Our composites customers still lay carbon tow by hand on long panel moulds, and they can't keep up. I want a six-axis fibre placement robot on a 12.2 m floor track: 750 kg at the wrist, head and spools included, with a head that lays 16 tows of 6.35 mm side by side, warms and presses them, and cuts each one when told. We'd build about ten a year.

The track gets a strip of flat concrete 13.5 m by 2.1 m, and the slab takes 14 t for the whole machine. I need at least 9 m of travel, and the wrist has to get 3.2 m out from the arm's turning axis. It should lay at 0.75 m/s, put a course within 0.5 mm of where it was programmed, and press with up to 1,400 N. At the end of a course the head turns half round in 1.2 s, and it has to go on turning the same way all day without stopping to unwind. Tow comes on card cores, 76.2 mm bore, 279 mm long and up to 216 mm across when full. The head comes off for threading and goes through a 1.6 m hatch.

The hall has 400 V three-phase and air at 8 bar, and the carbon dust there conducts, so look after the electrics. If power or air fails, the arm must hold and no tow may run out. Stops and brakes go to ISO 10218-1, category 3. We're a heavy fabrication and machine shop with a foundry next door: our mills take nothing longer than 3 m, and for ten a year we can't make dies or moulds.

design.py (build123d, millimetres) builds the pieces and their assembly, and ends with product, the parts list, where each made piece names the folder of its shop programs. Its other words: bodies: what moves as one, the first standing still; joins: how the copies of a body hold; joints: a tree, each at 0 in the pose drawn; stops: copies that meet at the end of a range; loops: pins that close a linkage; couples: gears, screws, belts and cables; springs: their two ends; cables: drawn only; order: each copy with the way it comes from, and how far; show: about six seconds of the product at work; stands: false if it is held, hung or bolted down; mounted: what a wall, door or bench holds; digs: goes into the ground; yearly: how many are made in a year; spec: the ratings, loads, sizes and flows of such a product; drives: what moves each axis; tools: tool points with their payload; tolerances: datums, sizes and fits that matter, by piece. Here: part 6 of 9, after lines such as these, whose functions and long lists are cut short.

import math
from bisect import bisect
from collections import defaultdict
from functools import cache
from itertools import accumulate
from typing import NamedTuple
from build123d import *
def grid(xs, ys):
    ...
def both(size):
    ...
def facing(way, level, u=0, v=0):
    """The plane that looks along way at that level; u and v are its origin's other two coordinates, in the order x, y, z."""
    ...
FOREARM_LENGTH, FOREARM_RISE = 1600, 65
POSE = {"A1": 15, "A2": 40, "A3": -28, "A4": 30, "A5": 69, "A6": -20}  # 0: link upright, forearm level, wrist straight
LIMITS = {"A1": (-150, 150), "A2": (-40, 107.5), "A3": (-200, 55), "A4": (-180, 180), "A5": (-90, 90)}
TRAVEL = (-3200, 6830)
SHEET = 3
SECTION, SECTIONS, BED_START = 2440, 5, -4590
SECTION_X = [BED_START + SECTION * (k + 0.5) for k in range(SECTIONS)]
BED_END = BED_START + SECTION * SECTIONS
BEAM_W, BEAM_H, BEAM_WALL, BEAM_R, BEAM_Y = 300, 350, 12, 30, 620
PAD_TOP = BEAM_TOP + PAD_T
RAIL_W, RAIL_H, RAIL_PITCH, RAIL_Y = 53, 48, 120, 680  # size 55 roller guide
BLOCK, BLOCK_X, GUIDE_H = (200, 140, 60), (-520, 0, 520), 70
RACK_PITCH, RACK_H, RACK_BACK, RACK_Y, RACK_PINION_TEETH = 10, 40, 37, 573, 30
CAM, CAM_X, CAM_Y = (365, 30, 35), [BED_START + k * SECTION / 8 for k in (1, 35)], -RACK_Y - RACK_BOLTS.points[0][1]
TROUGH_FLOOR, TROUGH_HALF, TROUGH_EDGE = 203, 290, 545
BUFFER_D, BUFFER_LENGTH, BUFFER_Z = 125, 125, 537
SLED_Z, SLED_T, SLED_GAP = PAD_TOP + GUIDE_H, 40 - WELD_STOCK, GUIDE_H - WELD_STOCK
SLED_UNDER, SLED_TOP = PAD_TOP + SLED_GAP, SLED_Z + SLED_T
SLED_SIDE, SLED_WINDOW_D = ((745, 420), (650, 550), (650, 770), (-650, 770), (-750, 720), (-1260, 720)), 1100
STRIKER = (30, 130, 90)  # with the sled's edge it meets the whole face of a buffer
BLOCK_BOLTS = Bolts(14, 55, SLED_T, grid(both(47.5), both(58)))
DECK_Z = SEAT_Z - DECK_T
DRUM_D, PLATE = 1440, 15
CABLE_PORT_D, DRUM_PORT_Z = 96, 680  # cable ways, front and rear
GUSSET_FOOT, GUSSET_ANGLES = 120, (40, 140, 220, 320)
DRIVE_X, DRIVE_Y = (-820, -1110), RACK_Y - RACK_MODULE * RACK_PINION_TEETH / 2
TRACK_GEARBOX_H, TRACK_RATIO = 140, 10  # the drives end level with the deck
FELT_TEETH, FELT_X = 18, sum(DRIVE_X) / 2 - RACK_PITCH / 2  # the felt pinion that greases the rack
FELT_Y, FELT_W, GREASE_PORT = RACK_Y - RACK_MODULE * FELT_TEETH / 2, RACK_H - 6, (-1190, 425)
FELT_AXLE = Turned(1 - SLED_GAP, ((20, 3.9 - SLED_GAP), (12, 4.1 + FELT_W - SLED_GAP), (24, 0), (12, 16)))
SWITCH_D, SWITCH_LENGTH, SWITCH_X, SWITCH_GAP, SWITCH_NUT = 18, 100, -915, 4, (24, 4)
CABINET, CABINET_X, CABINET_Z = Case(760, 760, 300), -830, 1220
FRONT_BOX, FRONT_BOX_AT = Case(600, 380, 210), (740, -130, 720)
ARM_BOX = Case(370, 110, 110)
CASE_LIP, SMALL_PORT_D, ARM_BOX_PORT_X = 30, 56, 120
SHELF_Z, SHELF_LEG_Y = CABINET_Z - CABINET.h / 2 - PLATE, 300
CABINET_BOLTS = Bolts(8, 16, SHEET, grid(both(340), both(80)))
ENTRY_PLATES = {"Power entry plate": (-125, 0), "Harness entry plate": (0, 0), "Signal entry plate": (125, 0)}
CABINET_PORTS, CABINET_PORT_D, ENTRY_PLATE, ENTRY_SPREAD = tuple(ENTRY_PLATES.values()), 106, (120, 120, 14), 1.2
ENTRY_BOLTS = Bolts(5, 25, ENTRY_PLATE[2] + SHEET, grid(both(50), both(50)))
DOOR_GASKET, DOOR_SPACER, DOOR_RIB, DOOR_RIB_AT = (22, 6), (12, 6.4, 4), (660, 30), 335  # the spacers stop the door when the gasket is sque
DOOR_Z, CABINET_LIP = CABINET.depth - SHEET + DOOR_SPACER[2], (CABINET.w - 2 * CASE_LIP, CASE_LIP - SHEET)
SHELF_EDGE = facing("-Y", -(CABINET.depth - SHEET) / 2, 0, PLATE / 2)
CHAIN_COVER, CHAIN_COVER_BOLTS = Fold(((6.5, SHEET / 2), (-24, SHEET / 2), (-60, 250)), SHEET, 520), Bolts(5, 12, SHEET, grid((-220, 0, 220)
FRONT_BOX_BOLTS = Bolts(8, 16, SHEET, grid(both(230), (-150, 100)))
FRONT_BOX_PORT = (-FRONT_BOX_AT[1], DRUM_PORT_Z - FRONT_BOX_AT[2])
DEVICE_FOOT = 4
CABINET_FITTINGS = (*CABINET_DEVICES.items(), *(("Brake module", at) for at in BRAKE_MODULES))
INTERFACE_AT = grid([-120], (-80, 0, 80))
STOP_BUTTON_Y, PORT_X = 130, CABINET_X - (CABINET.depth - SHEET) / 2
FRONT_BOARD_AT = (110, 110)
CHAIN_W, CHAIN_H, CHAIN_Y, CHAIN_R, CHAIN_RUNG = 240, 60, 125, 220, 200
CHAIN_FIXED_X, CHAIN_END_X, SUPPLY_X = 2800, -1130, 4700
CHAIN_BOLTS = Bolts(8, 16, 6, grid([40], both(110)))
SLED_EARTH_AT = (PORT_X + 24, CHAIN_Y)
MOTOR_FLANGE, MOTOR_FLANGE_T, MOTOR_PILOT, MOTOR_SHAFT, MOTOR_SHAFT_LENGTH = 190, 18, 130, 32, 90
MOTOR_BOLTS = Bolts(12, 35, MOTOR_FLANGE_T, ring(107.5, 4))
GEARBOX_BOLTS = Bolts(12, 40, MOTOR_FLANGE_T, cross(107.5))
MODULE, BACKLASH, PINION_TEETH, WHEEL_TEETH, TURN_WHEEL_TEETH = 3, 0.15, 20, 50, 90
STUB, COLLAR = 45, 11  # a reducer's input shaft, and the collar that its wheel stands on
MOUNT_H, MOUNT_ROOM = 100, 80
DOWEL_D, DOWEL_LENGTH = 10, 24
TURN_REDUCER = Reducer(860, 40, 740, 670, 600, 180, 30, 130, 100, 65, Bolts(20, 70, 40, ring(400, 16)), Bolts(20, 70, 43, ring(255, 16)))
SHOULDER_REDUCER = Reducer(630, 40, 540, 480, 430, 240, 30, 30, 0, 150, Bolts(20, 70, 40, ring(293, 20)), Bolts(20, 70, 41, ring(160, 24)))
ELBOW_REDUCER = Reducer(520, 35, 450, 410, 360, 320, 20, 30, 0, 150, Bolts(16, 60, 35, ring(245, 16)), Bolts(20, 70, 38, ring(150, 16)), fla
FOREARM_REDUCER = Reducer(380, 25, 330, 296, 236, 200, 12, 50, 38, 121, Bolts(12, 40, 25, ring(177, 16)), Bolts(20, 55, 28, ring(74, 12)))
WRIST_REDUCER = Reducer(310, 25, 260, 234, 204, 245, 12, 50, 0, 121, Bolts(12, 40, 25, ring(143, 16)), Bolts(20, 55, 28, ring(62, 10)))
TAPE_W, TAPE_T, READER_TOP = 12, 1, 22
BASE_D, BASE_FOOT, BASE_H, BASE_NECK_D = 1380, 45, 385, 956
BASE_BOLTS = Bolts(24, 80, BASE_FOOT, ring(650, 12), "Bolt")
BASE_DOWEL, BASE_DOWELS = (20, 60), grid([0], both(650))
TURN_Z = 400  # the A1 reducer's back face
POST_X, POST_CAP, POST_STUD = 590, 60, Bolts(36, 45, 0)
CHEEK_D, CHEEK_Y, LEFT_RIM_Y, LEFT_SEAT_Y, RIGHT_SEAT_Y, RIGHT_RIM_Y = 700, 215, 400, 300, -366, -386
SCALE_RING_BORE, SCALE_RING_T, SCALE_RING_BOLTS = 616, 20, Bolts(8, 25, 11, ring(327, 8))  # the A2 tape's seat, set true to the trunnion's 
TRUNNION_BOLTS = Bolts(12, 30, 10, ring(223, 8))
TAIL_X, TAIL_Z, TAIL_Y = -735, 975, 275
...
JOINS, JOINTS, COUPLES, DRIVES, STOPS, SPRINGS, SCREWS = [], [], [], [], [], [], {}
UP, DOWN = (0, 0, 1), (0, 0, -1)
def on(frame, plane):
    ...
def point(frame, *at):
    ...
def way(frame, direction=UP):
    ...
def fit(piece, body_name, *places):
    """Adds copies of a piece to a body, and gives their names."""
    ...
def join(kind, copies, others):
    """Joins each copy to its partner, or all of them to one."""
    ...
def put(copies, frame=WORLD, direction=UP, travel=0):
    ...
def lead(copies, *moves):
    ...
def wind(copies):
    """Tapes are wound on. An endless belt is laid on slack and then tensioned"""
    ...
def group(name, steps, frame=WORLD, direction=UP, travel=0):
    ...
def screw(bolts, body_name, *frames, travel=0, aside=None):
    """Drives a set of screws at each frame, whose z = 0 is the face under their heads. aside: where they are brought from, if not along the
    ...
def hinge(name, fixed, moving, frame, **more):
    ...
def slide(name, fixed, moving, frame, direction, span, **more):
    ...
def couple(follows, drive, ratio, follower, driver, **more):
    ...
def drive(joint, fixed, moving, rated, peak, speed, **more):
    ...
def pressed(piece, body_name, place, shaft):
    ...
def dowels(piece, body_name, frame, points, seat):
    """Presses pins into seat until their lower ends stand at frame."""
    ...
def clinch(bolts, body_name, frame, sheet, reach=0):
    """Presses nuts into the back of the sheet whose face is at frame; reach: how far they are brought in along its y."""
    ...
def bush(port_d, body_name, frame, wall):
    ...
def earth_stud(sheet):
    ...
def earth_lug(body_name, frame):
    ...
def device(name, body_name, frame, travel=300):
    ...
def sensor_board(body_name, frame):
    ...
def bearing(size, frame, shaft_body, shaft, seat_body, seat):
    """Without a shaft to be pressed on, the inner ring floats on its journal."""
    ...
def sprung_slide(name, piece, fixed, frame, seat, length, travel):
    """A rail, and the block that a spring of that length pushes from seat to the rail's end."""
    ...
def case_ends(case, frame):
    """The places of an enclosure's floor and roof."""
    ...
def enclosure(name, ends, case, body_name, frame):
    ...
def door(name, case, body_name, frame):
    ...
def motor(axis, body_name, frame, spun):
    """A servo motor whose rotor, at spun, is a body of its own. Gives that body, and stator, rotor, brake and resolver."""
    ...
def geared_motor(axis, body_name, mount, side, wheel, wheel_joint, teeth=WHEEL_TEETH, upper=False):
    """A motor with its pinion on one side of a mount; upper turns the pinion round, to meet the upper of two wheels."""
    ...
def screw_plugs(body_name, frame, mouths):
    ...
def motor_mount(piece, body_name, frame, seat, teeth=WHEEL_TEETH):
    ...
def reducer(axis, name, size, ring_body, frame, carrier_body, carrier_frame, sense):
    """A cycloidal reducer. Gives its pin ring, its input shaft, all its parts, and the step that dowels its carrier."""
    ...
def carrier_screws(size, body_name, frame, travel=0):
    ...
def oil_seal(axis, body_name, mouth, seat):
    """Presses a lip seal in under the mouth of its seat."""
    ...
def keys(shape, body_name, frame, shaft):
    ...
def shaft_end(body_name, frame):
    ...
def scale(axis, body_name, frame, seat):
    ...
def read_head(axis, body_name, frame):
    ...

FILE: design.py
CABINET_FRAME = Plane((CABINET_X, 0, CABINET_Z), (0, -1, 0), (-1, 0, 0)).location
CABINET_FLOOR = case_ends(CABINET, CABINET_FRAME)[0]
FRONT_BOX_FRAME = facing("+X", *FRONT_BOX_AT).location
ARM_BOX_FRAME = on(ARM, Plane(ARM_BOX_AT, (-1, 0, 0), (0, 1, 0)))
LAMP_FRAME = on(COLUMN, LAMP_SEAT)
EARTHS = {"Cabinet-1": CABINET_FRAME * Pos(-290, -260, SHEET), "Cabinet door-1": CABINET_FRAME * Pos(-290, -60, DOOR_Z) * FLIP}


def rack_at(x):
    return [f"Rack-{bisect(SECTION_X, x)}"]


SWITCH_FRAME, FELT_FRAME = Pos(SWITCH_X, CAM_Y, PAD_TOP + CAM[2] + SWITCH_GAP), Pos(FELT_X, FELT_Y, SLED_UNDER) * Rot(0, 0, 90)


def sled_fittings():
    """The reference switch and the felt pinion, which reach down from the sled."""
    felt_place = FELT_FRAME * Pos(0, 0, FELT_AXLE.outside[0][1] + 0.1)
    felt = fit("Felt pinion", "felt pinion", felt_place)
    hinge("felt pinion", "carriage", "felt pinion", felt_place)
    couple("felt pinion", "track", 360 / RACK_PITCH / FELT_TEETH, felt, rack_at(FELT_X))
    steps = put(fit("Felt axle", "carriage", FELT_FRAME) + felt, WORLD, DOWN, 30) + put(fit("Reference switch", "carriage", SWITCH_FRAME), travel=100)
    for place in (Pos(SWITCH_X, CAM_Y, SLED_TOP), Pos(SWITCH_X, CAM_Y, SLED_UNDER) * FLIP):
        steps += put(fit("Switch nut", "carriage", place), place, UP, 40)
    return steps


def build_cabinet():
    shell = enclosure("Cabinet", ("Cabinet floor", "Cabinet roof"), CABINET, "carriage", CABINET_FRAME) + earth_stud("Cabinet-1")
    lips = fit("Cabinet lip", "carriage", *(CABINET_FRAME * Pos(0, y, CABINET.depth - 2 * SHEET) for y in both((CABINET.h - CASE_LIP - SHEET) / 2)))
    join("weld", lips, ["Cabinet floor-1", "Cabinet roof-1"])
    shell += put(lips, CABINET_FRAME, UP, 20)
    for name, at in CABINET_FITTINGS:
        shell += clinch(device_bolts(name), "carriage", CABINET_FRAME * Pos(*at, SHEET), "Cabinet-1")
    steps = group("cabinet", shell, travel=300) + screw(CABINET_BOLTS, "carriage", CABINET_FLOOR * Pos(0, 0, SHEET), travel=2 * CASE_LIP, aside=(-CABINET.depth, 0, 0))
    for name, at in ENTRY_PLATES.items():
        place = CABINET_FLOOR * Pos(*at, SHEET)
        steps += lead(fit(name, "carriage", place), (0, 0, 2 * CASE_LIP), (-CABINET.depth, 0, 0)) + screw(ENTRY_BOLTS, "carriage", place * Pos(0, 0, ENTRY_PLATE[2]))
    for name, at in CABINET_FITTINGS:
        steps += device(name, "carriage", CABINET_FRAME * Pos(*at, SHEET))
    return steps


def build_cabinet_door():
    seat, inside, outside = (CABINET_FRAME * Pos(0, 0, z) for z in (CABINET.depth - SHEET, DOOR_Z, DOOR_Z + SHEET))
    bolts = door_bolts(CABINET)._replace(length=16)
    gasket, spacers = fit("Door gasket", "carriage", seat), fit("Door spacer", "carriage", *(seat * Pos(*at) for at in bolts.points))
    leaf = fit("Cabinet door", "carriage", inside)
    ribs = fit("Door rib", "carriage", *(on(inside * Rot(0, 0, angle), facing("+Y", DOOR_RIB_AT, 0, -DOOR_RIB[1] / 2)) for angle in range(0, 360, 90)))
    join("glue", gasket, ["Cabinet-1"])
    join("weld", ribs, leaf)
    steps, button = put(leaf) + put(ribs, inside, DOWN, 20) + earth_stud(*leaf), outside * Pos(0, STOP_BUTTON_Y)
    steps += put(fit("Stop button", "carriage", button), button, UP, 60) + put(fit("Stop button nut", "carriage", button * Pos(0, 0, -SHEET) * FLIP), button, DOWN, 60)
    return put(gasket, seat, UP, 20) + put(spacers, seat, UP, 20) + group("cabinet door", steps, seat, UP, 60) + screw(bolts, "carriage", outside)


def build_carriage():
    slide("track", "bed", "carriage", Pos(0, 0, SLED_Z), (1, 0, 0), TRAVEL)
    sled, drum, deck = fit("Sled", "carriage", Pos(0, 0, SLED_Z)), fit("Drum", "carriage", WORLD), fit("Deck", "carriage", Pos(0, 0, DECK_Z))
    gussets = fit("Gusset", "carriage", *(on(Rot(0, 0, angle), facing("-Y", PLATE / 2)) for angle in GUSSET_ANGLES))
    legs = fit("Shelf leg", "carriage", *(facing("-Y", y + PLATE / 2, PORT_X, (SHELF_Z + SLED_TOP) / 2).location for y in both(SHELF_LEG_Y)))
    shelf, plate = fit("Shelf", "carriage", CABINET_FLOOR * Pos(0, 0, -PLATE)), fit("Box plate", "carriage", FRONT_BOX_FRAME * Pos(0, 0, -PLATE))
    strikers = fit("Striker", "carriage", *(Pos(x, y, SLED_TOP) for x, y in grid((SLED_SIDE[-1][0] + STRIKER[0] / 2, SLED_SIDE[1][0] - STRIKER[0] / 2), both(BEAM_Y))))
    join("weld", drum + gussets + legs + plate + strikers, sled)
    join("weld", deck + gussets, drum)
    join("weld", legs, shelf)
    steps = group("carriage", put(sled) + put(drum, travel=20) + put(gussets + legs + plate + strikers, travel=360) + put(deck + shelf, travel=20) + sled_fittings(), travel=200)
    for y in both(RAIL_Y):
        inner, outer = (BLOCK_BOLTS._replace(points=[p for p in BLOCK_BOLTS.points if side * p[1] * y > 0]) for side in (-1, 1))
        blocks = [Pos(x, y, SLED_TOP) for x in BLOCK_X]
        steps += screw(inner, "carriage", *blocks, travel=450) + screw(outer, "carriage", *blocks, aside=(0, y / 2, 0))
    for way_in, x in (("+X", BED_START), ("-X", BED_END)):
        places = [facing(way_in, x, y, BUFFER_Z).location for y in both(BEAM_Y)]
        steps += put(fit("Track buffer", "bed", *places), places[0], UP, 30)
        steps += bush(CABLE_PORT_D, "carriage", facing(way_in, math.copysign(DRUM_D / 2 - PLATE - 2, x), 0, DRUM_PORT_Z).location, drum)
    for k, x in enumerate(DRIVE_X):
        frame, name = Pos(x, DRIVE_Y, SLED_TOP) * Rot(0, 0, 90), f"track pinion {k + 1}"
        top = frame * Pos(0, 0, TRACK_GEARBOX_H) * FLIP
        rotor_body, parts = motor("track", "carriage", top * Rot(0, 0, -90), top)
        case, sun, carrier = fit("Track gearbox", "carriage", frame), fit("Track sun", rotor_body, frame), fit("Track planet carrier", name, frame)
        pinion = pressed("Rack pinion", name, frame * Pos(0, 0, RACK_PINION_Z), carrier)
        join("press", sun, parts[1:2])  # keyed, and closed by the gearbox's clamp ring
        hinge(name, "carriage", name, frame)
        couple(name, "track", 360 / RACK_PITCH / RACK_PINION_TEETH, pinion, rack_at(x), unit=True)
        couple(rotor_body, name, -TRACK_RATIO, sun, carrier, unit=True)
        if not k:
            drive("track", parts[:1], parts[1:2], 10600, 32000, 1000, brake=True)
        steps += group(name, put(case + sun + carrier) + put(pinion, frame, DOWN, 50), travel=130) + screw(GEARBOX_BOLTS, "carriage", frame * Pos(0, 0, MOTOR_FLANGE_T))
        steps += put(parts, travel=100) + screw(MOTOR_BOLTS, "carriage", frame * Pos(0, 0, TRACK_GEARBOX_H + MOTOR_FLANGE_T))
    steps += earth_lug("carriage", Pos(*SLED_EARTH_AT, SLED_TOP))
    for name, at in SLED_DEVICES.items():
        steps += device(name, "carriage", Pos(*at, SLED_TOP))
    for loom, y in (("Power", CHAIN_Y), ("Signal", -CHAIN_Y)):
        at = Pos(0, y, 0)
        steps += [{"put": fit("Chain run", "bed", at) + fit(f"{loom} loom run", "bed", at) + fit("Chain loop", "carriage", at) + fit(f"{loom} loom loop", "carriage", at), "in_place": "threaded"}]
        steps += screw(CHAIN_BOLTS, "carriage", at * Pos(CHAIN_END_X, 0, SLED_TOP + CHAIN_BOLTS.grip), travel=270, aside=(-300, 0, 0))
        steps += screw(CHAIN_BOLTS, "bed", at * Pos(CHAIN_FIXED_X, 0, TROUGH_FLOOR + CHAIN_BOLTS.grip))
    edge = on(CABINET_FLOOR * Pos(0, 0, -PLATE), SHELF_EDGE)
    steps += put(fit("Chain cover", "carriage", edge), edge, UP, 30) + screw(CHAIN_COVER_BOLTS, "carriage", edge * Pos(0, 0, SHEET)) + build_cabinet() + build_cabinet_door()
    back = FRONT_BOX_FRAME * Pos(0, 0, SHEET)
    shell = enclosure("Front box", ["Front box end"] * 2, FRONT_BOX, "carriage", FRONT_BOX_FRAME)
    for at in INTERFACE_AT:
        shell += clinch(device_bolts("Encoder interface"), "carriage", back * Pos(*at), "Front box-1")
    steps += group("front box", shell, back, UP, 50) + screw(FRONT_BOX_BOLTS, "carriage", back) + bush(CABLE_PORT_D, "carriage", back * Pos(*FRONT_BOX_PORT), plate)
    for at in INTERFACE_AT:
        steps += device("Encoder interface", "carriage", back * Pos(*at))
    return steps + sensor_board("carriage", back * Pos(*FRONT_BOARD_AT)) + door("Front box door", FRONT_BOX, "carriage", FRONT_BOX_FRAME)


def main_axis(axis, fixed, moving, frame, along):
    hinge(axis, fixed, moving, on(frame, facing(along, 0)), range=[limit - POSE[axis] for limit in LIMITS[axis]])


def build_base():
    main_axis("A1", "carriage", "column", COLUMN * Pos(0, 0, TURN_Z), "+Z")
    frame = on(COLUMN, facing("-Z", TURN_Z)) * Rot(0, 0, -90)
    back = frame * FLIP
    case, shaft, unit, pinning = reducer("A1", "Turn", TURN_REDUCER, "column", frame, "carriage", on(BASE, facing("-Z", TURN_Z)), -1)
    wheel = pressed("Turn wheel", "A1 input", back * Pos(0, 0, COLLAR), shaft)
    mount, mounting = motor_mount("Turn mount", "column", back, case, TURN_WHEEL_TEETH)
    tube = fit("Cable tube", "column", back)
    join("glue", tube, mount)
    gearing = put(unit) + pinning + put(wheel, back, UP, 50) + oil_seal("A1", "A1 input", on(frame, STUB_END), shaft) + mounting + put(tube, back, UP, 300)
    for side in (-1, 1):
        gearing += geared_motor("A1", "column", back, side, wheel, "A1 input", TURN_WHEEL_TEETH)
    steps = put(fit("Column", "column", COLUMN)) + group("A1 drive", gearing, frame, UP, 520) + screw(TURN_REDUCER.case_bolts, "column", frame * Pos(0, 0, TURN_REDUCER.flange_t))
    steps += stop_dampers("A1", "column", COLUMN)
    base = fit("Base", "carriage", BASE)
    steps += group("base", put(base) + put(fit("Stop pin", "carriage", BASE * Pos(POST_X, 0, BASE_H)), travel=40), BASE, DOWN, 300)
    steps += carrier_screws(TURN_REDUCER, "carriage", on(BASE, facing("-Z", BASE_UNDER_DECK)))
    steps += scale("A1", "carriage", BASE, base) + read_head("A1", "column", COLUMN)
    steps += put(fit("Signal lamp", "column", LAMP_FRAME), travel=20) + screw(LAMP_BOLTS, "column", LAMP_FRAME * Pos(0, 0, DEVICE_FOOT))
    pins = [step for piece, at in zip(("Base dowel", "Diamond pin"), BASE_DOWELS) for step in dowels(piece, "carriage", BASE * Pos(0, 0, -BASE_DOWEL[1] / 2), [at], ["Deck-1"])]
    steps = pins + group("base and column", steps, travel=1500)
    for bolt, (_, y) in zip(screw(BASE_BOLTS, "carriage", BASE * Pos(0, 0, BASE_FOOT))[0]["put"], BASE_BOLTS.points):
        steps += lead([bolt], (0, 0, BASE_BOLTS.length + 25), (0, math.copysign(1200, y), 0))
    return steps


def pivot(piece, body_name, frame, half):
    cap = frame * Pos(0, 0, pin_shape(half).outside[-1][1])
    steps = put(fit("Shim pack", body_name, *(end * Pos(0, 0, -LUG_Y[0]) for end in (frame, frame * FLIP))), frame, (-1, 0, 0), 120) + put(fit(piece, body_name, frame), frame, DOWN, 2 * half + 10)
    steps += put(fit("Shim pack", body_name, frame * Pos(0, 0, half)), frame, UP, 20)
    return steps + put(fit("Pin cap", body_name, cap), frame, UP, 20) + screw(PIN_BOLT, body_name, cap * Pos(0, 0, PIN_BOLT.grip))


def stop_dampers(axis, body_name, frame):
    return [step for seat in STOP_SEATS[axis] for step in put(fit(f"Stop damper {axis}", body_name, on(frame, seat)), on(frame, seat), UP, 20)]


GAUGE_FRAME = on(on(BALANCER, facing("+X", MANIFOLD_X)), GAUGE_PORT)


def build_counterbalance():
    axis, tip = on(BALANCER, facing("+X", 0)), BALANCER * Pos(BALANCER_LENGTH, 0, 0) * Rot(0, 0, 180)
    rod_frame = axis * Pos(0, 0, BALANCER_LENGTH - EYE_REACH - ROD_LENGTH)
    hinge("balancer tilt", "column", "cylinder", on(COLUMN, TAIL))
    slide("balancer stroke", "cylinder", "piston rod", axis, UP, (BARREL_START + 5 - PISTON.start + ROD_LENGTH + EYE_REACH - BALANCER_LENGTH, GLAND.start + ROD_LENGTH + EYE_REACH - BALANCER_LENGTH))
    barrel, cap, manifold = fit("Barrel", "cylinder", axis), fit("Cylinder cap", "cylinder", axis), fit("Manifold", "cylinder", axis * Pos(0, 0, MANIFOLD_X))
    cradle = fit("Cradle", "cylinder", axis * Pos(0, 0, CRADLE_X))
    join("weld", cap + manifold + cradle, barrel)
    steps = put(barrel) + put(cap, axis, DOWN, 20) + put(manifold + cradle, BALANCER, UP, 40) + put(fit("Breather", "cylinder", axis * Pos(*BREATHER.points[0], EYE_REACH) * FLIP), axis, DOWN, 15)
    rod = put(fit("Piston rod", "piston rod", rod_frame)) + put(fit("Rod O-ring", "piston rod", rod_frame * Pos(0, 0, ROD_GROOVE[1])), axis, DOWN, 50) + put(fit("Piston", "piston rod", rod_frame), axis, DOWN, 55)
    seal, *bands = (rod_frame * Pos(0, 0, z - width / 2) for _, z, width in PISTON.grooves)
    steps += group("piston", rod + put(fit("Slipper seal", "piston rod", seal * Pos(0, 0, 0.1)), axis, DOWN, 40) + wind(fit("Guide band", "piston rod", *(band * Pos(0, 0, 0.1) for band in bands))), axis, UP, 760)
    gland = fit("Gland", "cylinder", axis)
    sealed = put(gland) + put(fit("Back-up ring", "cylinder", axis * Pos(0, 0, GLAND_SEAL_Z + SEAL_GROOVE[0] / 2 - BACK_UP_W)), axis, DOWN, 20)
    sealed += put(fit("Cylinder O-ring", "cylinder", axis * Pos(0, 0, GLAND_SEAL_Z - BACK_UP_W / 2)), axis, DOWN, 20) + put(pressed("Rod seal", "cylinder", axis * Pos(0, 0, GLAND.start), gland), axis, DOWN, 20)
    sealed += put(pressed("Rod wiper", "cylinder", axis * Pos(0, 0, GLAND.inside[1][1]), gland), axis, UP, 20)
    steps += group("gland", sealed, axis, UP, 300)
    for body_name, end in (("cylinder", BALANCER), ("piston rod", tip)):
        place = on(end, facing("-Y", EYE_T / 2))
        eye = fit("Cylinder eye", body_name, place)
        steps += group(f"{body_name} eye", put(eye) + put(pressed("Eye bush", body_name, place, eye), place, UP, 70), end, (-1, 0, 0), 50)
    for x, y in ACCUMULATOR_AT:
        vessel = fit("Accumulator", "cylinder", axis * Pos(x, y, MANIFOLD_X) * FLIP)
        sleeve = pressed("Cradle sleeve", "cylinder", axis * Pos(x, y, CRADLE_X + (PLATE - CRADLE_SLEEVE[2]) / 2), vessel)
        steps += put(vessel, axis, DOWN, MANIFOLD_X - CRADLE_X + 30) + put(sleeve, axis, DOWN, 170)
    valve = on(axis * Pos(0, 0, MANIFOLD_X), VALVE_PORT)
    return steps + put(fit("Pressure gauge", "cylinder", GAUGE_FRAME), GAUGE_FRAME, UP, 20) + put(fit("Safety valve", "cylinder", valve), valve, UP, 20)


def build_shoulder():
    main_axis("A2", "column", "link", LINK, "+Y")
    link, seat = fit("Link arm", "link", LINK), on(COLUMN, cheek("-Y", RIGHT_SEAT_Y))
    trunnion = fit("Shoulder trunnion", "column", seat)
    rings = bearing("61872", on(LINK, facing("+Y", -HUB_Y)), "column", [], "link", link)
    holder = on(LINK, HOLDERS["link"])
    steps = put(link) + put(rings, LINK, (0, -1, 0), 300) + put(fit("Conduit holder", "link", holder), holder, UP, 20) + stop_dampers("A2", "link", LINK)
    steps += group("counterbalance", build_counterbalance(), BALANCER, (-1, 0, 0), 200) + pivot("Crank pin", "link", on(LINK, CRANK_PIN), LUG_Y[1])
    flange = on(COLUMN, SCALE_RING_SEAT)
    collar = fit("Scale ring", "column", flange)
    ringed = lead(collar, Vector(way(flange)) * 60, (0, 0, 900)) + screw(SCALE_RING_BOLTS, "column", flange * Pos(0, 0, SCALE_RING_BOLTS.grip), travel=60, aside=(0, 0, 900)) + scale("A2", "column", COLUMN, collar)
    steps = ringed + group("link arm", steps, travel=900) + pivot("Tail pin", "column", on(COLUMN, TAIL), TAIL_Y)
    frame = on(COLUMN, cheek("-Y", LEFT_SEAT_Y + SHOULDER_REDUCER.flange_t)) * Rot(0, 0, 18)
    back = frame * FLIP
    case, shaft, unit, pinning = reducer("A2", "Shoulder", SHOULDER_REDUCER, "column", frame, "link", on(LINK, facing("-Y", LEFT_SEAT_Y + SHOULDER_REDUCER.flange_t)), 1)
    steps += group("A2 reducer", put(unit) + pinning, back, UP, 340) + screw(SHOULDER_REDUCER.case_bolts, "column", back) + carrier_screws(SHOULDER_REDUCER, "link", on(LINK, facing("-Y", HUB_BOLT_Y)), travel=600)
    steps += put(trunnion, seat, UP, 230) + screw(TRUNNION_BOLTS, "column", seat * Pos(0, 0, TRUNNION_BOLTS.grip))
    wheel = pressed("Wheel", "A2 input", back * Pos(0, 0, COLLAR), shaft)
    steps += put(wheel, back, UP, 70) + motor_mount("Motor mount", "column", back, case)[1]
    for side in (-1, 1):
        steps += geared_motor("A2", "column", back, side, wheel, "A2 input")
    return steps + read_head("A2", "link", LINK)


ARM_BACK = on(ARM, ARM_FACES["-X"][0])


def shafted_reducer(axis, name, size, frame, carrier_body, carrier_frame, sense, piece, shape, mount, ball, housing):
    """A reducer in the arm housing, and the shaft that drives it from a wheel under the motor mount."""
    d, name_in = shape.outside[0][0], f"{axis} input"
    _, stub, unit, pinning = reducer(axis, name, size, "arm", frame, carrier_body, carrier_frame, sense)
    shaft = fit(piece, name_in, mount)
    inner_key, outer_key = keys(shape, name_in, mount, shaft)
    sleeve = fit(f"Sleeve {d}", name_in, frame * FLIP * Pos(0, 0, COLLAR))
    join("press", stub + shaft, sleeve)
    steps = put(shaft) + put(inner_key, mount, (1, 0, 0), 15) + put(sleeve, frame, UP, 50) + put(unit, frame, UP, 50) + pinning
    steps = group(f"{axis} reducer", steps, frame, UP, 150 + size.flange_z - shape.start) + screw(size.case_bolts, "arm", frame * Pos(0, 0, size.flange_z + size.flange_t))
    steps += oil_seal(axis, "arm", on(ARM, SHAFT_SEATS[axis]), housing)
    steps += put(bearing(ball, mount * FLIP, name_in, shaft, "arm", housing), mount, UP, 70) + put(outer_key, mount, (1, 0, 0), 15)
    wheel = pressed("Wheel" if d == 30 else "Tube wheel", name_in, mount * Pos(0, 0, COLLAR), shaft)
    return wheel, steps + put(wheel, mount, UP, 40)


def build_elbow():
    main_axis("A3", "link", "arm", ARM * Pos(0, ELBOW_SEAT_Y, 0), "+Y")
    main_axis("A4", "arm", "fork", FORK * Pos(EXTENSION_WEB, 0, 0), "+X")
    housing, left = fit("Arm housing", "arm", ARM), on(ARM, facing("+Y", ELBOW_PAD_Y))
    wheel, elbow = shafted_reducer("A3", "Elbow", ELBOW_REDUCER, on(ARM, facing("-Y", ELBOW_BACK_Y)), "link", on(LINK, link_head("-Y", ELBOW_BACK_Y)), -1, "Elbow shaft", ELBOW_SHAFT, left, "6006", housing)
    _, roll = shafted_reducer("A4", "Forearm", FOREARM_REDUCER, ARM_BACK * FLIP * Pos(0, 0, ARM_SEAT_X - ARM_BACK_X), "fork", on(FORK, facing("+X", ARM_SEAT_X - FOREARM_LENGTH)), -1, "Torque tube", TORQUE_TUBE, ARM_BACK, "6010", housing)
    plugging = dowels("Expander plug", "arm", ARM_BACK * Pos(0, 0, -EXPANDER_DEPTH), ARM_BACK_CLAMPS.points, housing)
    steps = put(housing) + plugging + stop_dampers("A3", "arm", ARM) + elbow + roll + motor_mount("Motor mount", "arm", left, housing)[1]
    for side in (-1, 1):
        steps += geared_motor("A3", "arm", left * Rot(0, 0, 180), side, wheel, "A3 input")
    steps += scale("A3", "arm", ARM, housing) + scale("A4", "arm", ARM, housing)
    return group("arm", steps, ARM, (0, 1, 0), 150) + carrier_screws(ELBOW_REDUCER, "link", on(LINK, link_head("-Y", ELBOW_BOLT_Y))) + read_head("A3", "link", LINK)

def build_wrist():
    main_axis("A5", "fork", "swing", SWING, "+Y")
    ahead, right, left = (1, 0, 0), (0, -1, 0), (0, 1, 0)
    steps = put(fit("Arm extension", "fork", FORK), FORK, ahead, 160) + carrier_screws(FOREARM_REDUCER, "fork", on(FORK, facing("+X", EXTENSION_BOLT_X))) + read_head("A4", "fork", FORK)
    steps += put(fit("Wrist fork", "fork", FORK), FORK, ahead, 20) + screw(FORK_BOLTS, "fork", on(FORK, facing("+X", EXTENSION_FRONT + FORK_BOLTS.grip)))
    swing, seat = fit("Swing housing", "swing", SWING), on(FORK, facing("-Y", FORK_TRUNNION_Y))
    trunnion = fit("Wrist trunnion", "fork", seat)
    rings = bearing("61932", on(SWING, facing("+Y", -SWING_Y)), "fork", [], "swing", swing)
    steps += group("swing housing", put(swing) + screw_plugs("swing", SWING, SWING_PLUGS) + put(rings, SWING, right, 40) + scale("A5", "swing", SWING, swing), FORK, ahead, 400)
    frame = on(FORK, facing("-Y", BEVEL_Z))
    back, bevel = frame * FLIP, frame * Pos(BEVEL_X, 0, 0)
    _, stub, unit, pinning = reducer("A5", "Wrist", WRIST_REDUCER, "fork", frame, "swing", on(SWING, facing("-Y", BEVEL_Z)), 1)
    steps += group("A5 reducer", put(unit) + pinning, FORK, left, 320) + screw(WRIST_REDUCER.case_bolts, "fork", back) + carrier_screws(WRIST_REDUCER, "swing", on(SWING, facing("-Y", SWING_BOLT_Y)), travel=320)
    steps += put(trunnion, seat, UP, 120) + screw(WRIST_TRUNNION_BOLTS, "fork", seat * Pos(0, 0, WRIST_TRUNNION_BOLTS.grip)) + read_head("A5", "fork", FORK)
    # A5: shaft, bevel gearbox, belt
    output, gear = fit("Bevel output", "bevel output", bevel), fit("Bevel input", "A5 shaft", ARM_BACK * Pos(0, 0, ARM_BACK_X - FOREARM_LENGTH - BEVEL_X))
    steps += put(fit("Bevel case", "fork", bevel) + output + gear, FORK, left, 320) + screw(BEVEL_BOLTS, "fork", bevel * FLIP)
    driven, driver = pressed("Wrist pulley", "A5 input", back * Pos(0, 0, COLLAR), stub), pressed("Wrist pulley", "bevel output", bevel * FLIP * Pos(0, 0, COLLAR), output)
    belt, cover = fit("Wrist belt", "fork", back * Pos(0, 0, COLLAR + BELT_MARGIN)), on(FORK, facing("+Y", FORK_COVER_Y))
    hinge("bevel output", "fork", "bevel output", bevel * FLIP)
    hinge("A5 shaft", "arm", "A5 shaft", ARM_BACK)
    couple("bevel output", "A5 input", 0, driver, driven, belt=belt[0])
    couple("A5 shaft", "bevel output", -1, gear, output, unit=True)
    idler = on(FORK, TENSIONER_SEAT)
    hinge("belt tensioner", "fork", "belt tensioner", idler * Pos(0, 0, TENSIONER_Z))
    steps += put(fit("Tensioner hub", "fork", idler) + fit("Tensioner roller", "belt tensioner", idler), FORK, left, 90) + screw(TENSIONER_BOLT, "fork", idler * Pos(0, 0, TENSIONER_BOLT.grip))
    steps += put(driven + driver, FORK, left, 50) + shaft_end("A5 input", on(frame, STUB_END)) + shaft_end("bevel output", on(bevel, STUB_END))
    steps += wind(belt) + put(fit("Belt cover", "fork", cover), FORK, left, 20) + screw(COVER_BOLTS, "fork", cover * Pos(0, 0, COVER_BOLTS.grip))
    steps += put(fit("Conduit holder", "fork", on(cover, HOLDERS["cover"])), FORK, left, 20)
    shaft = fit("Wrist shaft", "A5 shaft", ARM_BACK)
    join("press", gear, shaft)
    wheel = pressed("Wheel", "A5 shaft", ARM_BACK * Pos(0, 0, UPPER_WHEEL_Z), shaft)
    mount, mounting = motor_mount("Motor mount", "arm", ARM_BACK, ["Arm housing-1"])
    rings = bearing("6006", ARM_BACK * Pos(0, 0, MOUNT_ROOM), "A5 shaft", shaft, "arm", mount)
    inner_key, outer_key = keys(WRIST_SHAFT, "A5 shaft", ARM_BACK, shaft)
    steps += group("wrist shaft", put(shaft) + put(inner_key, ARM_BACK, ahead, 15), ARM_BACK, UP, 50 - WRIST_SHAFT.start) + oil_seal("A5", "A4 input", ARM_BACK * Pos(0, 0, WHEEL_END), ["Torque tube-1"])
    steps += put(outer_key, ARM_BACK, ahead, 15) + put(wheel, ARM_BACK, UP, 50) + put(rings, ARM_BACK, UP, 20) + mounting
    steps += geared_motor("A4", "arm", ARM_BACK, -1, ["Tube wheel-1"], "A4 input")
    return steps + geared_motor("A5", "arm", ARM_BACK, 1, wheel, "A5 shaft", upper=True)


def build_cable_housing():
    feet, deck = [ARM * Pos(x, 0, ARM_PAD_Z) for x in ARM_PAD_X], ARM * Pos(0, 0, HOUSING_Z + SHEET)
    steps = put(fit("Housing bracket", "arm", *feet), ARM, UP, 20) + screw(BRACKET_BOLTS, "arm", *(foot * Pos(0, 0, HOUSING_BRACKET_T) for foot in feet))
    floor, wall = fit("Housing floor", "arm", deck * Pos(0, 0, -SHEET)), fit("Housing wall", "arm", deck * Pos(0, 0, HOUSING_H / 2))
    join("weld", wall, floor)
    roof = case_ends(ARM_BOX, ARM_BOX_FRAME)[1] * Pos(0, 0, SHEET)
    box = enclosure("Arm box", ["Arm box end"] * 2, ARM_BOX, "arm", ARM_BOX_FRAME) + clinch(ARM_BOX_BOLTS, "arm", roof, "Arm box end-2")
    for x in both(ARM_BOX_PORT_X):
        box += bush(SMALL_PORT_D, "arm", ARM_BOX_FRAME * Pos(x, 0, 0) * FLIP, ["Arm box-1"])
    box += sensor_board("arm", ARM_BOX_FRAME * Pos(0, 0, SHEET)) + door("Arm box door", ARM_BOX, "arm", ARM_BOX_FRAME)
    seat = on(ARM * Pos(0, 0, HOUSING_Z), RETRACTOR_SEAT)
    retractor = sprung_slide("retractor", "Retractor", "arm", seat, on(seat, facing("+X", RETRACTOR_SEAT_X, 0, RETRACTOR_ROD_Z)), RETRACTOR_SPRING[2], RETRACTOR_TRAVEL)
    tray = put(floor) + clinch(HOUSING_LID_BOLTS, "arm", deck, *floor) + clinch(RETRACTOR_BOLTS, "arm", seat, *floor) + put(wall, ARM, UP, 20)
    tray += put(retractor, ARM, UP, 130) + screw(RETRACTOR_BOLTS, "arm", seat * Pos(0, 0, RETRACTOR_BOLTS.grip)) + group("arm box", box, ARM, DOWN, 20) + screw(ARM_BOX_BOLTS, "arm", roof * Pos(0, 0, SHEET))
    steps += group("cable housing", tray, ARM, UP, 130) + screw(HOUSING_BOLTS, "arm", deck) + put(fit("Housing spacer", "arm", *(deck * Pos(x, y) for x, y in HOUSING_LID_BOLTS.points)), ARM, UP, 130)
    return steps + put(fit("Housing lid", "arm", deck * Pos(0, 0, HOUSING_H)), ARM, UP, 20) + screw(HOUSING_LID_BOLTS, "arm", deck * Pos(0, 0, HOUSING_H + SHEET))


def build_steering():
    hinge("A6", "swing", "head", STEER * Pos(0, 0, RING_Z))
    side, floor = STEER * Pos(STEER_OFFSET, 0, 0), STEER * Pos(0, 0, STEER_FLOOR)
    hinge("A6 pinion", "swing", "A6 pinion", side)
    case, shaft = fit("Steering motor", "swing", side), fit("Steering shaft", "A6 pinion", side)
    drive("A6", case, shaft, 800, 1200, 360, brake=True)
    housing, flange = fit("Steering housing", "swing", STEER), on(STEER, GEARBOX_SEAT.offset(STEER_FLANGE[2]))
    steps = put(housing) + put(fit("Steering gearbox", "swing", side) + case + shaft, STEER, DOWN, 90)
    steps += put(fit("Washer M10", "swing", *(flange * Pos(x, y) for x, y in STEER_GEARBOX_BOLTS.points)), flange, UP, 10) + screw(STEER_GEARBOX_BOLTS, "swing", flange * Pos(0, 0, STEER_WASHER[2]))
    seat, jack = on(STEER, JACK_SEAT), on(STEER, facing("-X", STEER_OFFSET - STEER_GEARBOX[0] / 2, 0, -JACK_BLOCK[2] / 2))
    nut = fit("Lock nut", "swing", on(STEER, facing("-X", JACK_X - JACK_BLOCK[0] / 2, 0, -JACK_BLOCK[2] / 2)))
    steps += put(fit("Jack block", "swing", seat), seat, UP, 10) + screw(JACK_BLOCK_BOLTS, "swing", seat * Pos(0, 0, JACK_BLOCK_BOLTS.grip))
    steps += put(nut, jack, UP, 15) + screw(JACK_SCREW, "swing", jack * Pos(0, 0, JACK_SCREW.length))
    steps = put(fit("Steering neck", "swing", STEER), STEER, UP, 20) + group("steering housing", steps, STEER, UP, 400) + screw(NECK_BOLTS, "swing", floor)
    union = fit("Air union", "swing", STEER)
    sealed = put(union) + [step for _, z, width in UNION.grooves[:len(UNION_SEAL_Z)] for step in put(fit("Union seal", "swing", STEER * Pos(0, 0, z - width / 2 + 0.1)), STEER, UP, 60)]
    for piece, x in zip(("Union fitting", "Main air fitting"), both(UNION_WAY_R)):
        sealed += put(fit(piece, "swing", STEER * Pos(x, 0, UNION_FOOT) * FLIP), STEER, DOWN, 15)
    steps += group("air union", sealed, STEER, UP, 120) + screw(UNION_BOLTS, "swing", STEER * Pos(0, 0, UNION_FOOT + UNION_BOLTS.grip))
    rotor = fit("Power slip rotor", "head", SPINDLE)
    stator = fit("Power slip stator", "swing", STEER)
    join("glue", stator, union)
    steps += put(stator + fit("Signal slip stator", "swing", STEER) + rotor + fit("Signal slip rotor", "head", SPINDLE), STEER, UP, 120)
    large, small = fit("Large sprocket", "head", SPINDLE), pressed("Small sprocket", "A6 pinion", side * Pos(0, 0, SPROCKET_Z), shaft)
    plugged = put(large)
    for way_side, level in AIR_WAYS:
        place = on(SPINDLE, air_way(way_side, level, SPROCKET_HUB_D / 2 - 1))
        plugged += put(fit("Port plug", "head", place), place, UP, 15)
    belt = fit("Steering belt", "swing", STEER * Pos(0, 0, SPROCKET_Z + BELT_MARGIN))
    couple("A6 pinion", "A6", 0, small, large, belt=belt[0])
    lower, upper = (put(fit("Sprocket flange", "A6 pinion", side * Pos(0, 0, z)), STEER, UP, 80) for z in (SPROCKET_Z - SHEET, SPROCKET_TOP))
    steps += group("large sprocket", plugged, STEER, UP, 170) + lower + put(small, STEER, UP, 80) + wind(belt) + upper + shaft_end("A6 pinion", side * Pos(0, 0, SPROCKET_TOP + SHEET))
    steps += dowels("Dowel", "swing", STEER * Pos(0, 0, STEER_H - DOWEL_LENGTH / 2), STEER_DOWELS, housing)
    steps += put(fit("Steering plate", "swing", STEER * Pos(0, 0, STEER_H)), STEER, UP, 100) + screw(STEER_PLATE_BOLTS, "swing", STEER * Pos(0, 0, STEER_TOP))
    steps += put(fit("Roller ring outer", "swing", STEER * Pos(0, 0, RING_Z)) + fit("Roller ring inner", "head", SPINDLE * Pos(0, 0, RING_Z)), STEER, UP, 80)
    steps += screw(RING_BOLTS, "swing", STEER * Pos(0, 0, RING_Z + RING_BOLTS.grip))
    master, sleeve = fit("Changer master", "head", SPINDLE), pressed("Rotor sleeve", "head", SPINDLE * Pos(0, 0, SLIP_RING_END - ROTOR_SLEEVE[2] - 2), rotor)
    join("press", sleeve, master)
    steps += put(sleeve, STEER, UP, 30) + put(fit("Port O-ring", "head", *(on(SPINDLE, seat.plane.offset((seat.depth + SPIGOT_GAP) / 2)) for seat in PORT_SEATS)), STEER, UP, 80)
    steps += put(master, STEER, UP, 80) + screw(CHANGER_BOLTS, "head", SPINDLE * Pos(0, 0, RING_Z + CHANGER_BOLTS.grip)) + scale("A6", "head", SPINDLE, master)
    place = on(STEER, READERS["A6"])
    reader = put(fit("Reader post", "swing", STEER)) + put(fit("Read head", "swing", place), place, DOWN, 20) + screw(POST_READER_BOLTS, "swing", place * Pos(0, 0, READER_TOP + READER_POST[0]))
    return steps + group("A6 read head", reader, place, (0, -1, 2), 130) + screw(READER_POST_BOLTS, "swing", STEER * Pos(0, 0, STEER_TOP + READER_POST[2]))


def build_dancer(name, frame):
    roller, end = f"{name} roller", frame * Pos(0, 0, DANCER_END)
    hinge(roller, name, roller, frame * Pos(0, 0, DANCER_END / 2))
    tube, pin = fit("Dancer", roller, frame), fit("Dancer pin", name, frame)
    steps = put(tube)
    for mouth in (end, frame * Pos(0, 0, DANCER.outside[0][1]) * FLIP):
        steps += put(bearing("61802", mouth, name, pin, roller, tube), mouth, DOWN, 10)
    steps += put(pin, frame, UP, 10 - DANCER_END) + put(fit("Dancer cap", name, end * FLIP), frame, DOWN, 10) + screw(DANCER_CAP_BOLT, name, end * FLIP * Pos(0, 0, DANCER_CAP_BOLT.grip))
    return group(name, steps, frame, DOWN, 50)


def build_redirects(side, sign):
    frame = HEAD * Rot(0, 0, 90 - 90 * sign) * Pos(0, 0, REDIRECT_PLATE_Z)
    steps, forks = put(fit("Redirect plate", "head", frame)), [on(HEAD, plane) for _, plane in redirects(sign)]
    for lane, place in enumerate(forks, 1):
        name, axle = f"{side} redirect {lane}", on(place, Plane.XZ)
        hinge(name, "head", name, axle)
        steps += put(fit("Redirect fork", "head", place) + fit("Redirect pulley", name, axle), HEAD, DOWN, 60)
    steps += screw(REDIRECT_BOLT, "head", *(place * Pos(0, 0, REDIRECT_FORK[2] + REDIRECT_PLATE_T) for place in forks))
    spacers = fit("Redirect spacer", "head", *(frame * Pos(x, y, REDIRECT_PLATE_T + REDIRECT_HANG) * FLIP for x, y in REDIRECT_PLATE_BOLTS.points))
    return put(spacers, HEAD, DOWN, 20) + group(f"{side} redirects", steps, HEAD, DOWN, 200) + screw(REDIRECT_PLATE_BOLTS, "head", frame * FLIP, travel=200)


def build_creel():
    plate = fit("Head plate", "head", HEAD)
    steps = put(plate) + earth_lug("head", on(HEAD, HEAD_TOP) * Pos(*HEAD_EARTH_AT)) + put(fit("Head hub", "head", HEAD), HEAD, UP, 20)
    for at in HEAD_PORTS:
        steps += bush(SMALL_PORT_D, "head", on(HEAD, HEAD_TOP) * Pos(*at), plate)
    tool = fit("Changer tool plate", "head", HEAD)
    join("clamp", tool, ["Changer master-1"])  # balls that a piston wedges outward, and that stay locked without air
    steps += put(tool, HEAD, UP, 20) + screw(HUB_BOLTS, "head", HEAD * Pos(0, 0, HUB_BOLT_Z))
    brakes, motors, slides = ([on(HEAD, plane) for plane in planes] for planes in (lane_planes(SPOOL_R), lane_planes(TAKE_UP_R, TAKE_UP_LAG), lane_planes(DANCER_R, DANCER_LAG)))
    hung, dancers, dogs, spools, caps, cap_screws = [], [], [], [], [], []
    for k, (brake, winder, rail_place) in enumerate(zip(brakes, motors, (place * FLIP for place in slides)), 1):
        spool, reel, dancer = f"spool {k}", f"take-up {k}", f"dancer {k}"
        hinge(spool, "head", spool, brake)
        hinge(reel, "head", reel, winder)
        case, shaft = fit("Take-up motor", "head", winder), fit("Take-up shaft", reel, winder)
        drive(reel, case, shaft, 0.3, 0.6, 1800)
        guide = sprung_slide(dancer, "Dancer", "head", rail_place, on(rail_place, facing("+X", SPRING_SEAT_X, 0, SLIDE_ROD_Z)), SPRING_LENGTH, DANCER_TRAVEL)
        steps += put(fit("Spool brake", "head", brake) + fit("Spool shaft", spool, brake), HEAD, UP, 80) + put(case + shaft, HEAD, UP, 80) + put(guide, HEAD, DOWN, 60)
        hung += fit("Chuck", spool, brake) + fit("Take-up arbor", reel, winder)
        dogs += screw(CHUCK_DOGS, spool, on(brake, facing("-Z", CHUCK.start)))[0]["put"]
        dancers += build_dancer(dancer, rail_place * Pos(0, 0, SLIDE_H) * FLIP)
        end = brake * Pos(0, 0, SPOOL_TOP - SPOOL_LENGTH)
        spools += fit("Spool", spool, end) + fit("Take-up reel", reel, winder)
        caps += fit("Spool cap", spool, end * FLIP) + fit("Reel knob", reel, on(winder, facing("-Z", REEL_SEAT_Z)))
        cap_screws += screw(SPOOL_CAP_BOLT, spool, end * FLIP * Pos(0, 0, SPOOL_CAP_BOLT.grip))[0]["put"]
    steps += screw(SPINDLE_BOLTS, "head", *(place * Pos(0, 0, HEAD_PLATE_T + SPINDLE_BOLTS.grip) for place in brakes + motors))
    steps += screw(SLIDE_BOLTS, "head", *(place * FLIP * Pos(0, 0, SLIDE_BOLTS.grip) for place in slides))
    steps += dancers + build_redirects("front", 1) + build_redirects("rear", -1)
    posts = [HEAD * Pos(0, y, HEAD_PLATE_Z) for y in both(STAND_POST_Y)]
    steps += put(fit("Post foot", "head", *(place * FLIP for place in posts)), HEAD, DOWN, 50) + screw(POST_FOOT_BOLTS, "head", *(on(place, facing("-Z", -POST_FOOT[2])) for place in posts))
    steps += put(hung + fit("Stand post", "head", *posts), HEAD, DOWN, 50) + put(dogs, HEAD, DOWN, 20)
    steps += put(spools, HEAD, DOWN, 400) + put(caps, HEAD, DOWN, 100) + put(cap_screws, HEAD, DOWN, 100)
    for name, at in HEAD_DEVICES.items():
        steps += device(name, "head", on(HEAD, HEAD_TOP) * Pos(*at))
    steps += sensor_board("head", on(HEAD, HEAD_TOP) * Pos(*HEAD_BOARD_AT))
    for half in (HEAD, HEAD * Rot(0, 0, 180)):
        rim = fit("Head rim", "head", half)
        steps += put(rim, half, (1, 0, 0), 700)
        for angle in LID_CLAMP_ANGLES:
            steps += clinch(LID_CLAMP_BOLT, "head", on(half, facet(angle, HEAD_FLAT + SHEET, RIM_TOP - LID_CLAMP_DROP)), *rim)
        for angle in RIM_BOLT_ANGLES:
            steps += screw(RIM_BOLT, "head", on(half, facet(angle, HEAD_FLAT + SHEET, HEAD_PLATE_Z + HEAD_PLATE_T / 2)))
    for half in (HEAD * Rot(0, 0, 90), HEAD * Rot(0, 0, -90)):
        steps += put(fit("Lid spacer", "head", *(on(half, HEAD_TOP) * Pos(x, y) for x, y in LID_BOLTS.points)), HEAD, UP, 200)
        steps += put(fit("Head lid", "head", half * Pos(0, 0, RIM_TOP)), HEAD, UP, 20) + screw(LID_BOLTS, "head", half * Pos(0, 0, RIM_TOP + SHEET))
    for angle in (a + half for half in (0, 180) for a in LID_CLAMP_ANGLES):
        place = on(HEAD, facet(angle, HEAD_FLAT + SHEET, RIM_TOP - LID_CLAMP_DROP))
        steps += put(fit("Lid clamp", "head", place), place, UP, 30) + screw(LID_CLAMP_BOLT, "head", place * Pos(0, 0, LID_CLAMP_BOLT.grip))
    return steps


TOW_SIDES = {"front": on(HEAD, TOW_PLANE), "rear": on(HEAD * Rot(0, 0, 180), TOW_PLANE)}
ACROSS = on(HEAD, facing("-Y", 0))  # x and y as on the feed frames, z along the rollers
FEED_DRIVE = ACROSS * Pos(*FEED_AT[0], FRAME_Y + FRAME_T)
VALVE_FRAMES = {"front": ACROSS * Pos(*VALVE_AT, FRAME_Y + FRAME_T), "rear": ACROSS * Pos(*VALVE_AT, -FRAME_Y - FRAME_T) * FLIP}


def frame_screws(bolts):
    """Screws through both feed frames."""
    sides = (Pos(0, 0, -FRAME_Y - bolts.grip) * FLIP, Pos(0, 0, FRAME_Y + bolts.grip))
    return [step for side in sides for step in screw(bolts._replace(points=((0, 0),)), "feed unit", *(ACROSS * Pos(x, y) * side for x, y in bolts.points))]


def build_piston(mover, piece, shape, seals, place):
    """Gives the piston, and the steps that put its seals on."""
    piston = fit(piece, mover, place)
    rings = [put(fit(seal, mover, place * Pos(0, 0, z)), place, DOWN if z < MODULE_T / 4 else UP, 25) for seal, (_, z, _) in zip(seals, shape.grooves)]
    return piston, sum(rings, put(piston))


def piston_spring(piece, seat, below, above):
    spring = fit(piece, "feed unit", seat)
    SPRINGS.append({"copy": spring[0], "from": [below, point(seat)], "to": [above, point(seat, 0, 0, PISTON_SPRINGS[piece].fitted)]})
    return put(spring, seat, UP, 35)


def piston_slide(mover, lane, module, piston, stroke, newtons, top, bottom):
    """newtons: at 10 and at 12 bar, less the spring; top, bottom: the two copies that meet at that end."""
    slide(mover, "feed unit", mover, lane * Pos(0, 0, MODULE_T / 2), DOWN, (0, stroke))
    drive(mover, module, piston, *newtons, 1000)
    STOPS.extend([{"joint": mover, "at": 0, "between": top}, {"joint": mover, "at": stroke, "between": bottom}])


def build_cutter(mover, lane, module, gasket):
    floor = lane * Pos(0, 0, CYLINDERS["cut"][1])
    piston, steps = build_piston(mover, "Cutter piston", CUTTER_PISTON, ["Cutter seal"], lane)
    blade, bumper = fit("Blade", mover, on(lane, Plane((BLADE[2] / 2, 0, BLADE_TIP_Z), (0, -1, 0), (-1, 0, 0)))), fit("Cutter bumper", "feed unit", floor)
    pin = pressed("Blade pin", mover, on(lane, facing("+X", -BLADE_PIN[1] / 2, 0, BLADE_PIN_Z)), piston)
    join("glue", bumper, module)
    piston_slide(mover, lane, module, piston, CUT_STROKE, (345, 420), piston + gasket, piston + bumper)
    steps += put(blade, lane, DOWN, 15) + put(pin, lane, (1, 0, 0), 20)
    return put(bumper, lane, UP, 35) + piston_spring("Cutter spring", floor, "feed unit", mover) + group(mover, steps, lane, UP, 50)


def build_pinch(mover, lane, module, gasket, tyre):
    """The yoke is pressed on the piston from below."""
    name, place = f"{mover} roller", lane * Pos(0, 0, PISTON_LIFT)
    (piston, steps), axle = build_piston(mover, "Pinch piston", PINCH_PISTON, ["Piston seal"], place), on(place, facing("+Y", 0, 0, PINCH_ROLLER[0] / 2))
    yoke, roller = pressed("Pinch yoke", mover, place * Pos(0, 0, PINCH_SHOULDER) * FLIP, piston), fit("Pinch roller", name, axle * Pos(0, 0, -PINCH_ROLLER[2] / 2))
    pin = pressed("Pinch pin", mover, axle * Pos(0, 0, -PINCH_PIN[1] / 2), yoke)
    piston_slide(mover, lane, module, piston, PISTON_STROKE, (60, 75), piston + gasket, roller + tyre)
    hinge(name, mover, name, axle)
    steps = piston_spring("Return spring", lane * Pos(0, 0, CYLINDERS["pinch"][1]), "feed unit", mover) + group(mover, steps, lane, UP, 40)
    return steps + group(name, put(yoke) + put(roller, place, DOWN, 10) + put(pin, axle, UP, 15), place, DOWN, 20)


def build_clamp(mover, lane, module, lid, anvil):
    """It stands open, with air under its piston."""
    piston, steps = build_piston(mover, "Tow piston", TOW_PISTON, ["Stem seal", "Clamp seal"], lane * Pos(0, 0, PISTON_LIFT))
    piston_slide(mover, lane, module, piston, PISTON_STROKE, (60, 93), piston + lid, piston + anvil)
    return group(mover, steps, lane, UP, 45) + piston_spring("Clamp spring", lane * Pos(0, 0, PISTON_LIFT + TOW_PISTON.outside[1][1]), mover, "feed unit")


def build_module(name, side, anvils, tyre):
    module, gasket, lid = (fit(piece, "feed unit", side * Pos(0, 0, z)) for piece, z in (("Tow module", 0), ("Module gasket", MODULE_T), ("Module lid", MODULE_LID_Z)))
    steps, top = put(module), side * Pos(0, 0, MODULE_LID_Z + MODULE_LID_T)
    for k, (cut, pinch, clamp) in enumerate(zip(*PISTON_AT.values())):
        steps += build_cutter(f"{name} cut {k + 1}", side * Pos(*cut), module, gasket) + build_pinch(f"{name} pinch {k + 1}", side * Pos(*pinch), module, gasket, [tyre])
        steps += build_clamp(f"{name} clamp {k + 1}", side * Pos(*clamp), module, lid, [anvils[k % len(anvils)]])
    steps += put(gasket, side, UP, 20) + put(lid, side, UP, 20) + screw(MODULE_LID_BOLTS, "feed unit", top)
    steps += put(fit("Lid fitting", "feed unit", *(top * Pos(*at) for at in PISTON_AT["cut"] + PISTON_AT["pinch"])), side, UP, 10)
    steps += put(fit("Lid fitting", "feed unit", *(on(side, port) for port in CLAMP_PORTS)), side, (1, 0, 0), 10)
    steps += put(fit("Scoop" if name == "front" else "Chute", "feed unit", side), side, (-1, 0, 0), 20) + screw(CHUTE_BOLTS, "feed unit", on(side, CHUTE_SEAT.offset(CHUTE_T)))
    moves = (Vector(way(side, direction)) * length for direction, length in ((UP, MODULE_DOWEL_RISE + 1), ((1, 0, 0), 30), (UP, 200)))
    way_in = put([f"@{name} module"], side, UP, 200) if name == "front" else lead([f"@{name} module"], *moves)
    return [{"group": f"{name} module", "steps": steps}, *way_in] + screw(MODULE_BOLTS, "feed unit", side * Pos(0, 0, MODULE_T))


HEATER_FRAME = on(HEAD, HEATER_PLANE)
LAMP_SOCKETS = [on(HEATER_FRAME * Rot(0, 0, angle), facing("-Y", -HEATER[1] / 2)) for angle in (0, 180)]

def build_heater():
    steps = put(fit("Reflector", "feed unit", HEATER_FRAME))
    for piece, mouth in (("Cooling fitting", COOLING_MOUTHS[0]), *(("Port plug", mouth.offset(-1)) for mouth in GALLERY_MOUTHS)):
        place = on(HEATER_FRAME, mouth)
        steps += put(fit(piece, "feed unit", place), place, UP, 15)
    first, second = (put(fit("Lamp socket", "feed unit", place), place, UP, 30) + screw(SOCKET_BOLTS, "feed unit", place * Pos(0, 0, SOCKET_BOLTS.grip)) for place in LAMP_SOCKETS)
    lamps = fit("Quartz lamp", "feed unit", *(on(HEATER_FRAME, facing("-Y", LAMP_LENGTH / 2, x, z)) for x, z in LAMP_AT))
    steps += first + put(lamps, LAMP_SOCKETS[1], UP, 200) + second
    steps += device("Heater terminal", "feed unit", on(HEATER_FRAME, HEATER_TERMINAL)) + earth_lug("feed unit", HEATER_FRAME * Pos(*HEATER_EARTH_AT, HEATER[2] / 2))
    steps += put(fit("Heat shield", "feed unit", HEATER_FRAME), HEATER_FRAME, (1, 0, 0), 30) + screw(SHIELD_BOLTS, "feed unit", on(HEATER_FRAME, facing("+X", HEATER[0] / 2 + CHUTE_T)))
    steps = group("heater", steps, HEAD, (1, 0, -1), 150)
    for way_out, y in zip(("-Y", "+Y"), both(FRAME_Y + FRAME_T)):
        place = on(HEATER_FRAME, facing(way_out, y, 0, COOLING_Z))
        steps += put(fit("Heater handle", "feed unit", place), place, UP, 30)
    return steps + frame_screws(FRAME_BOLTS["heater"])
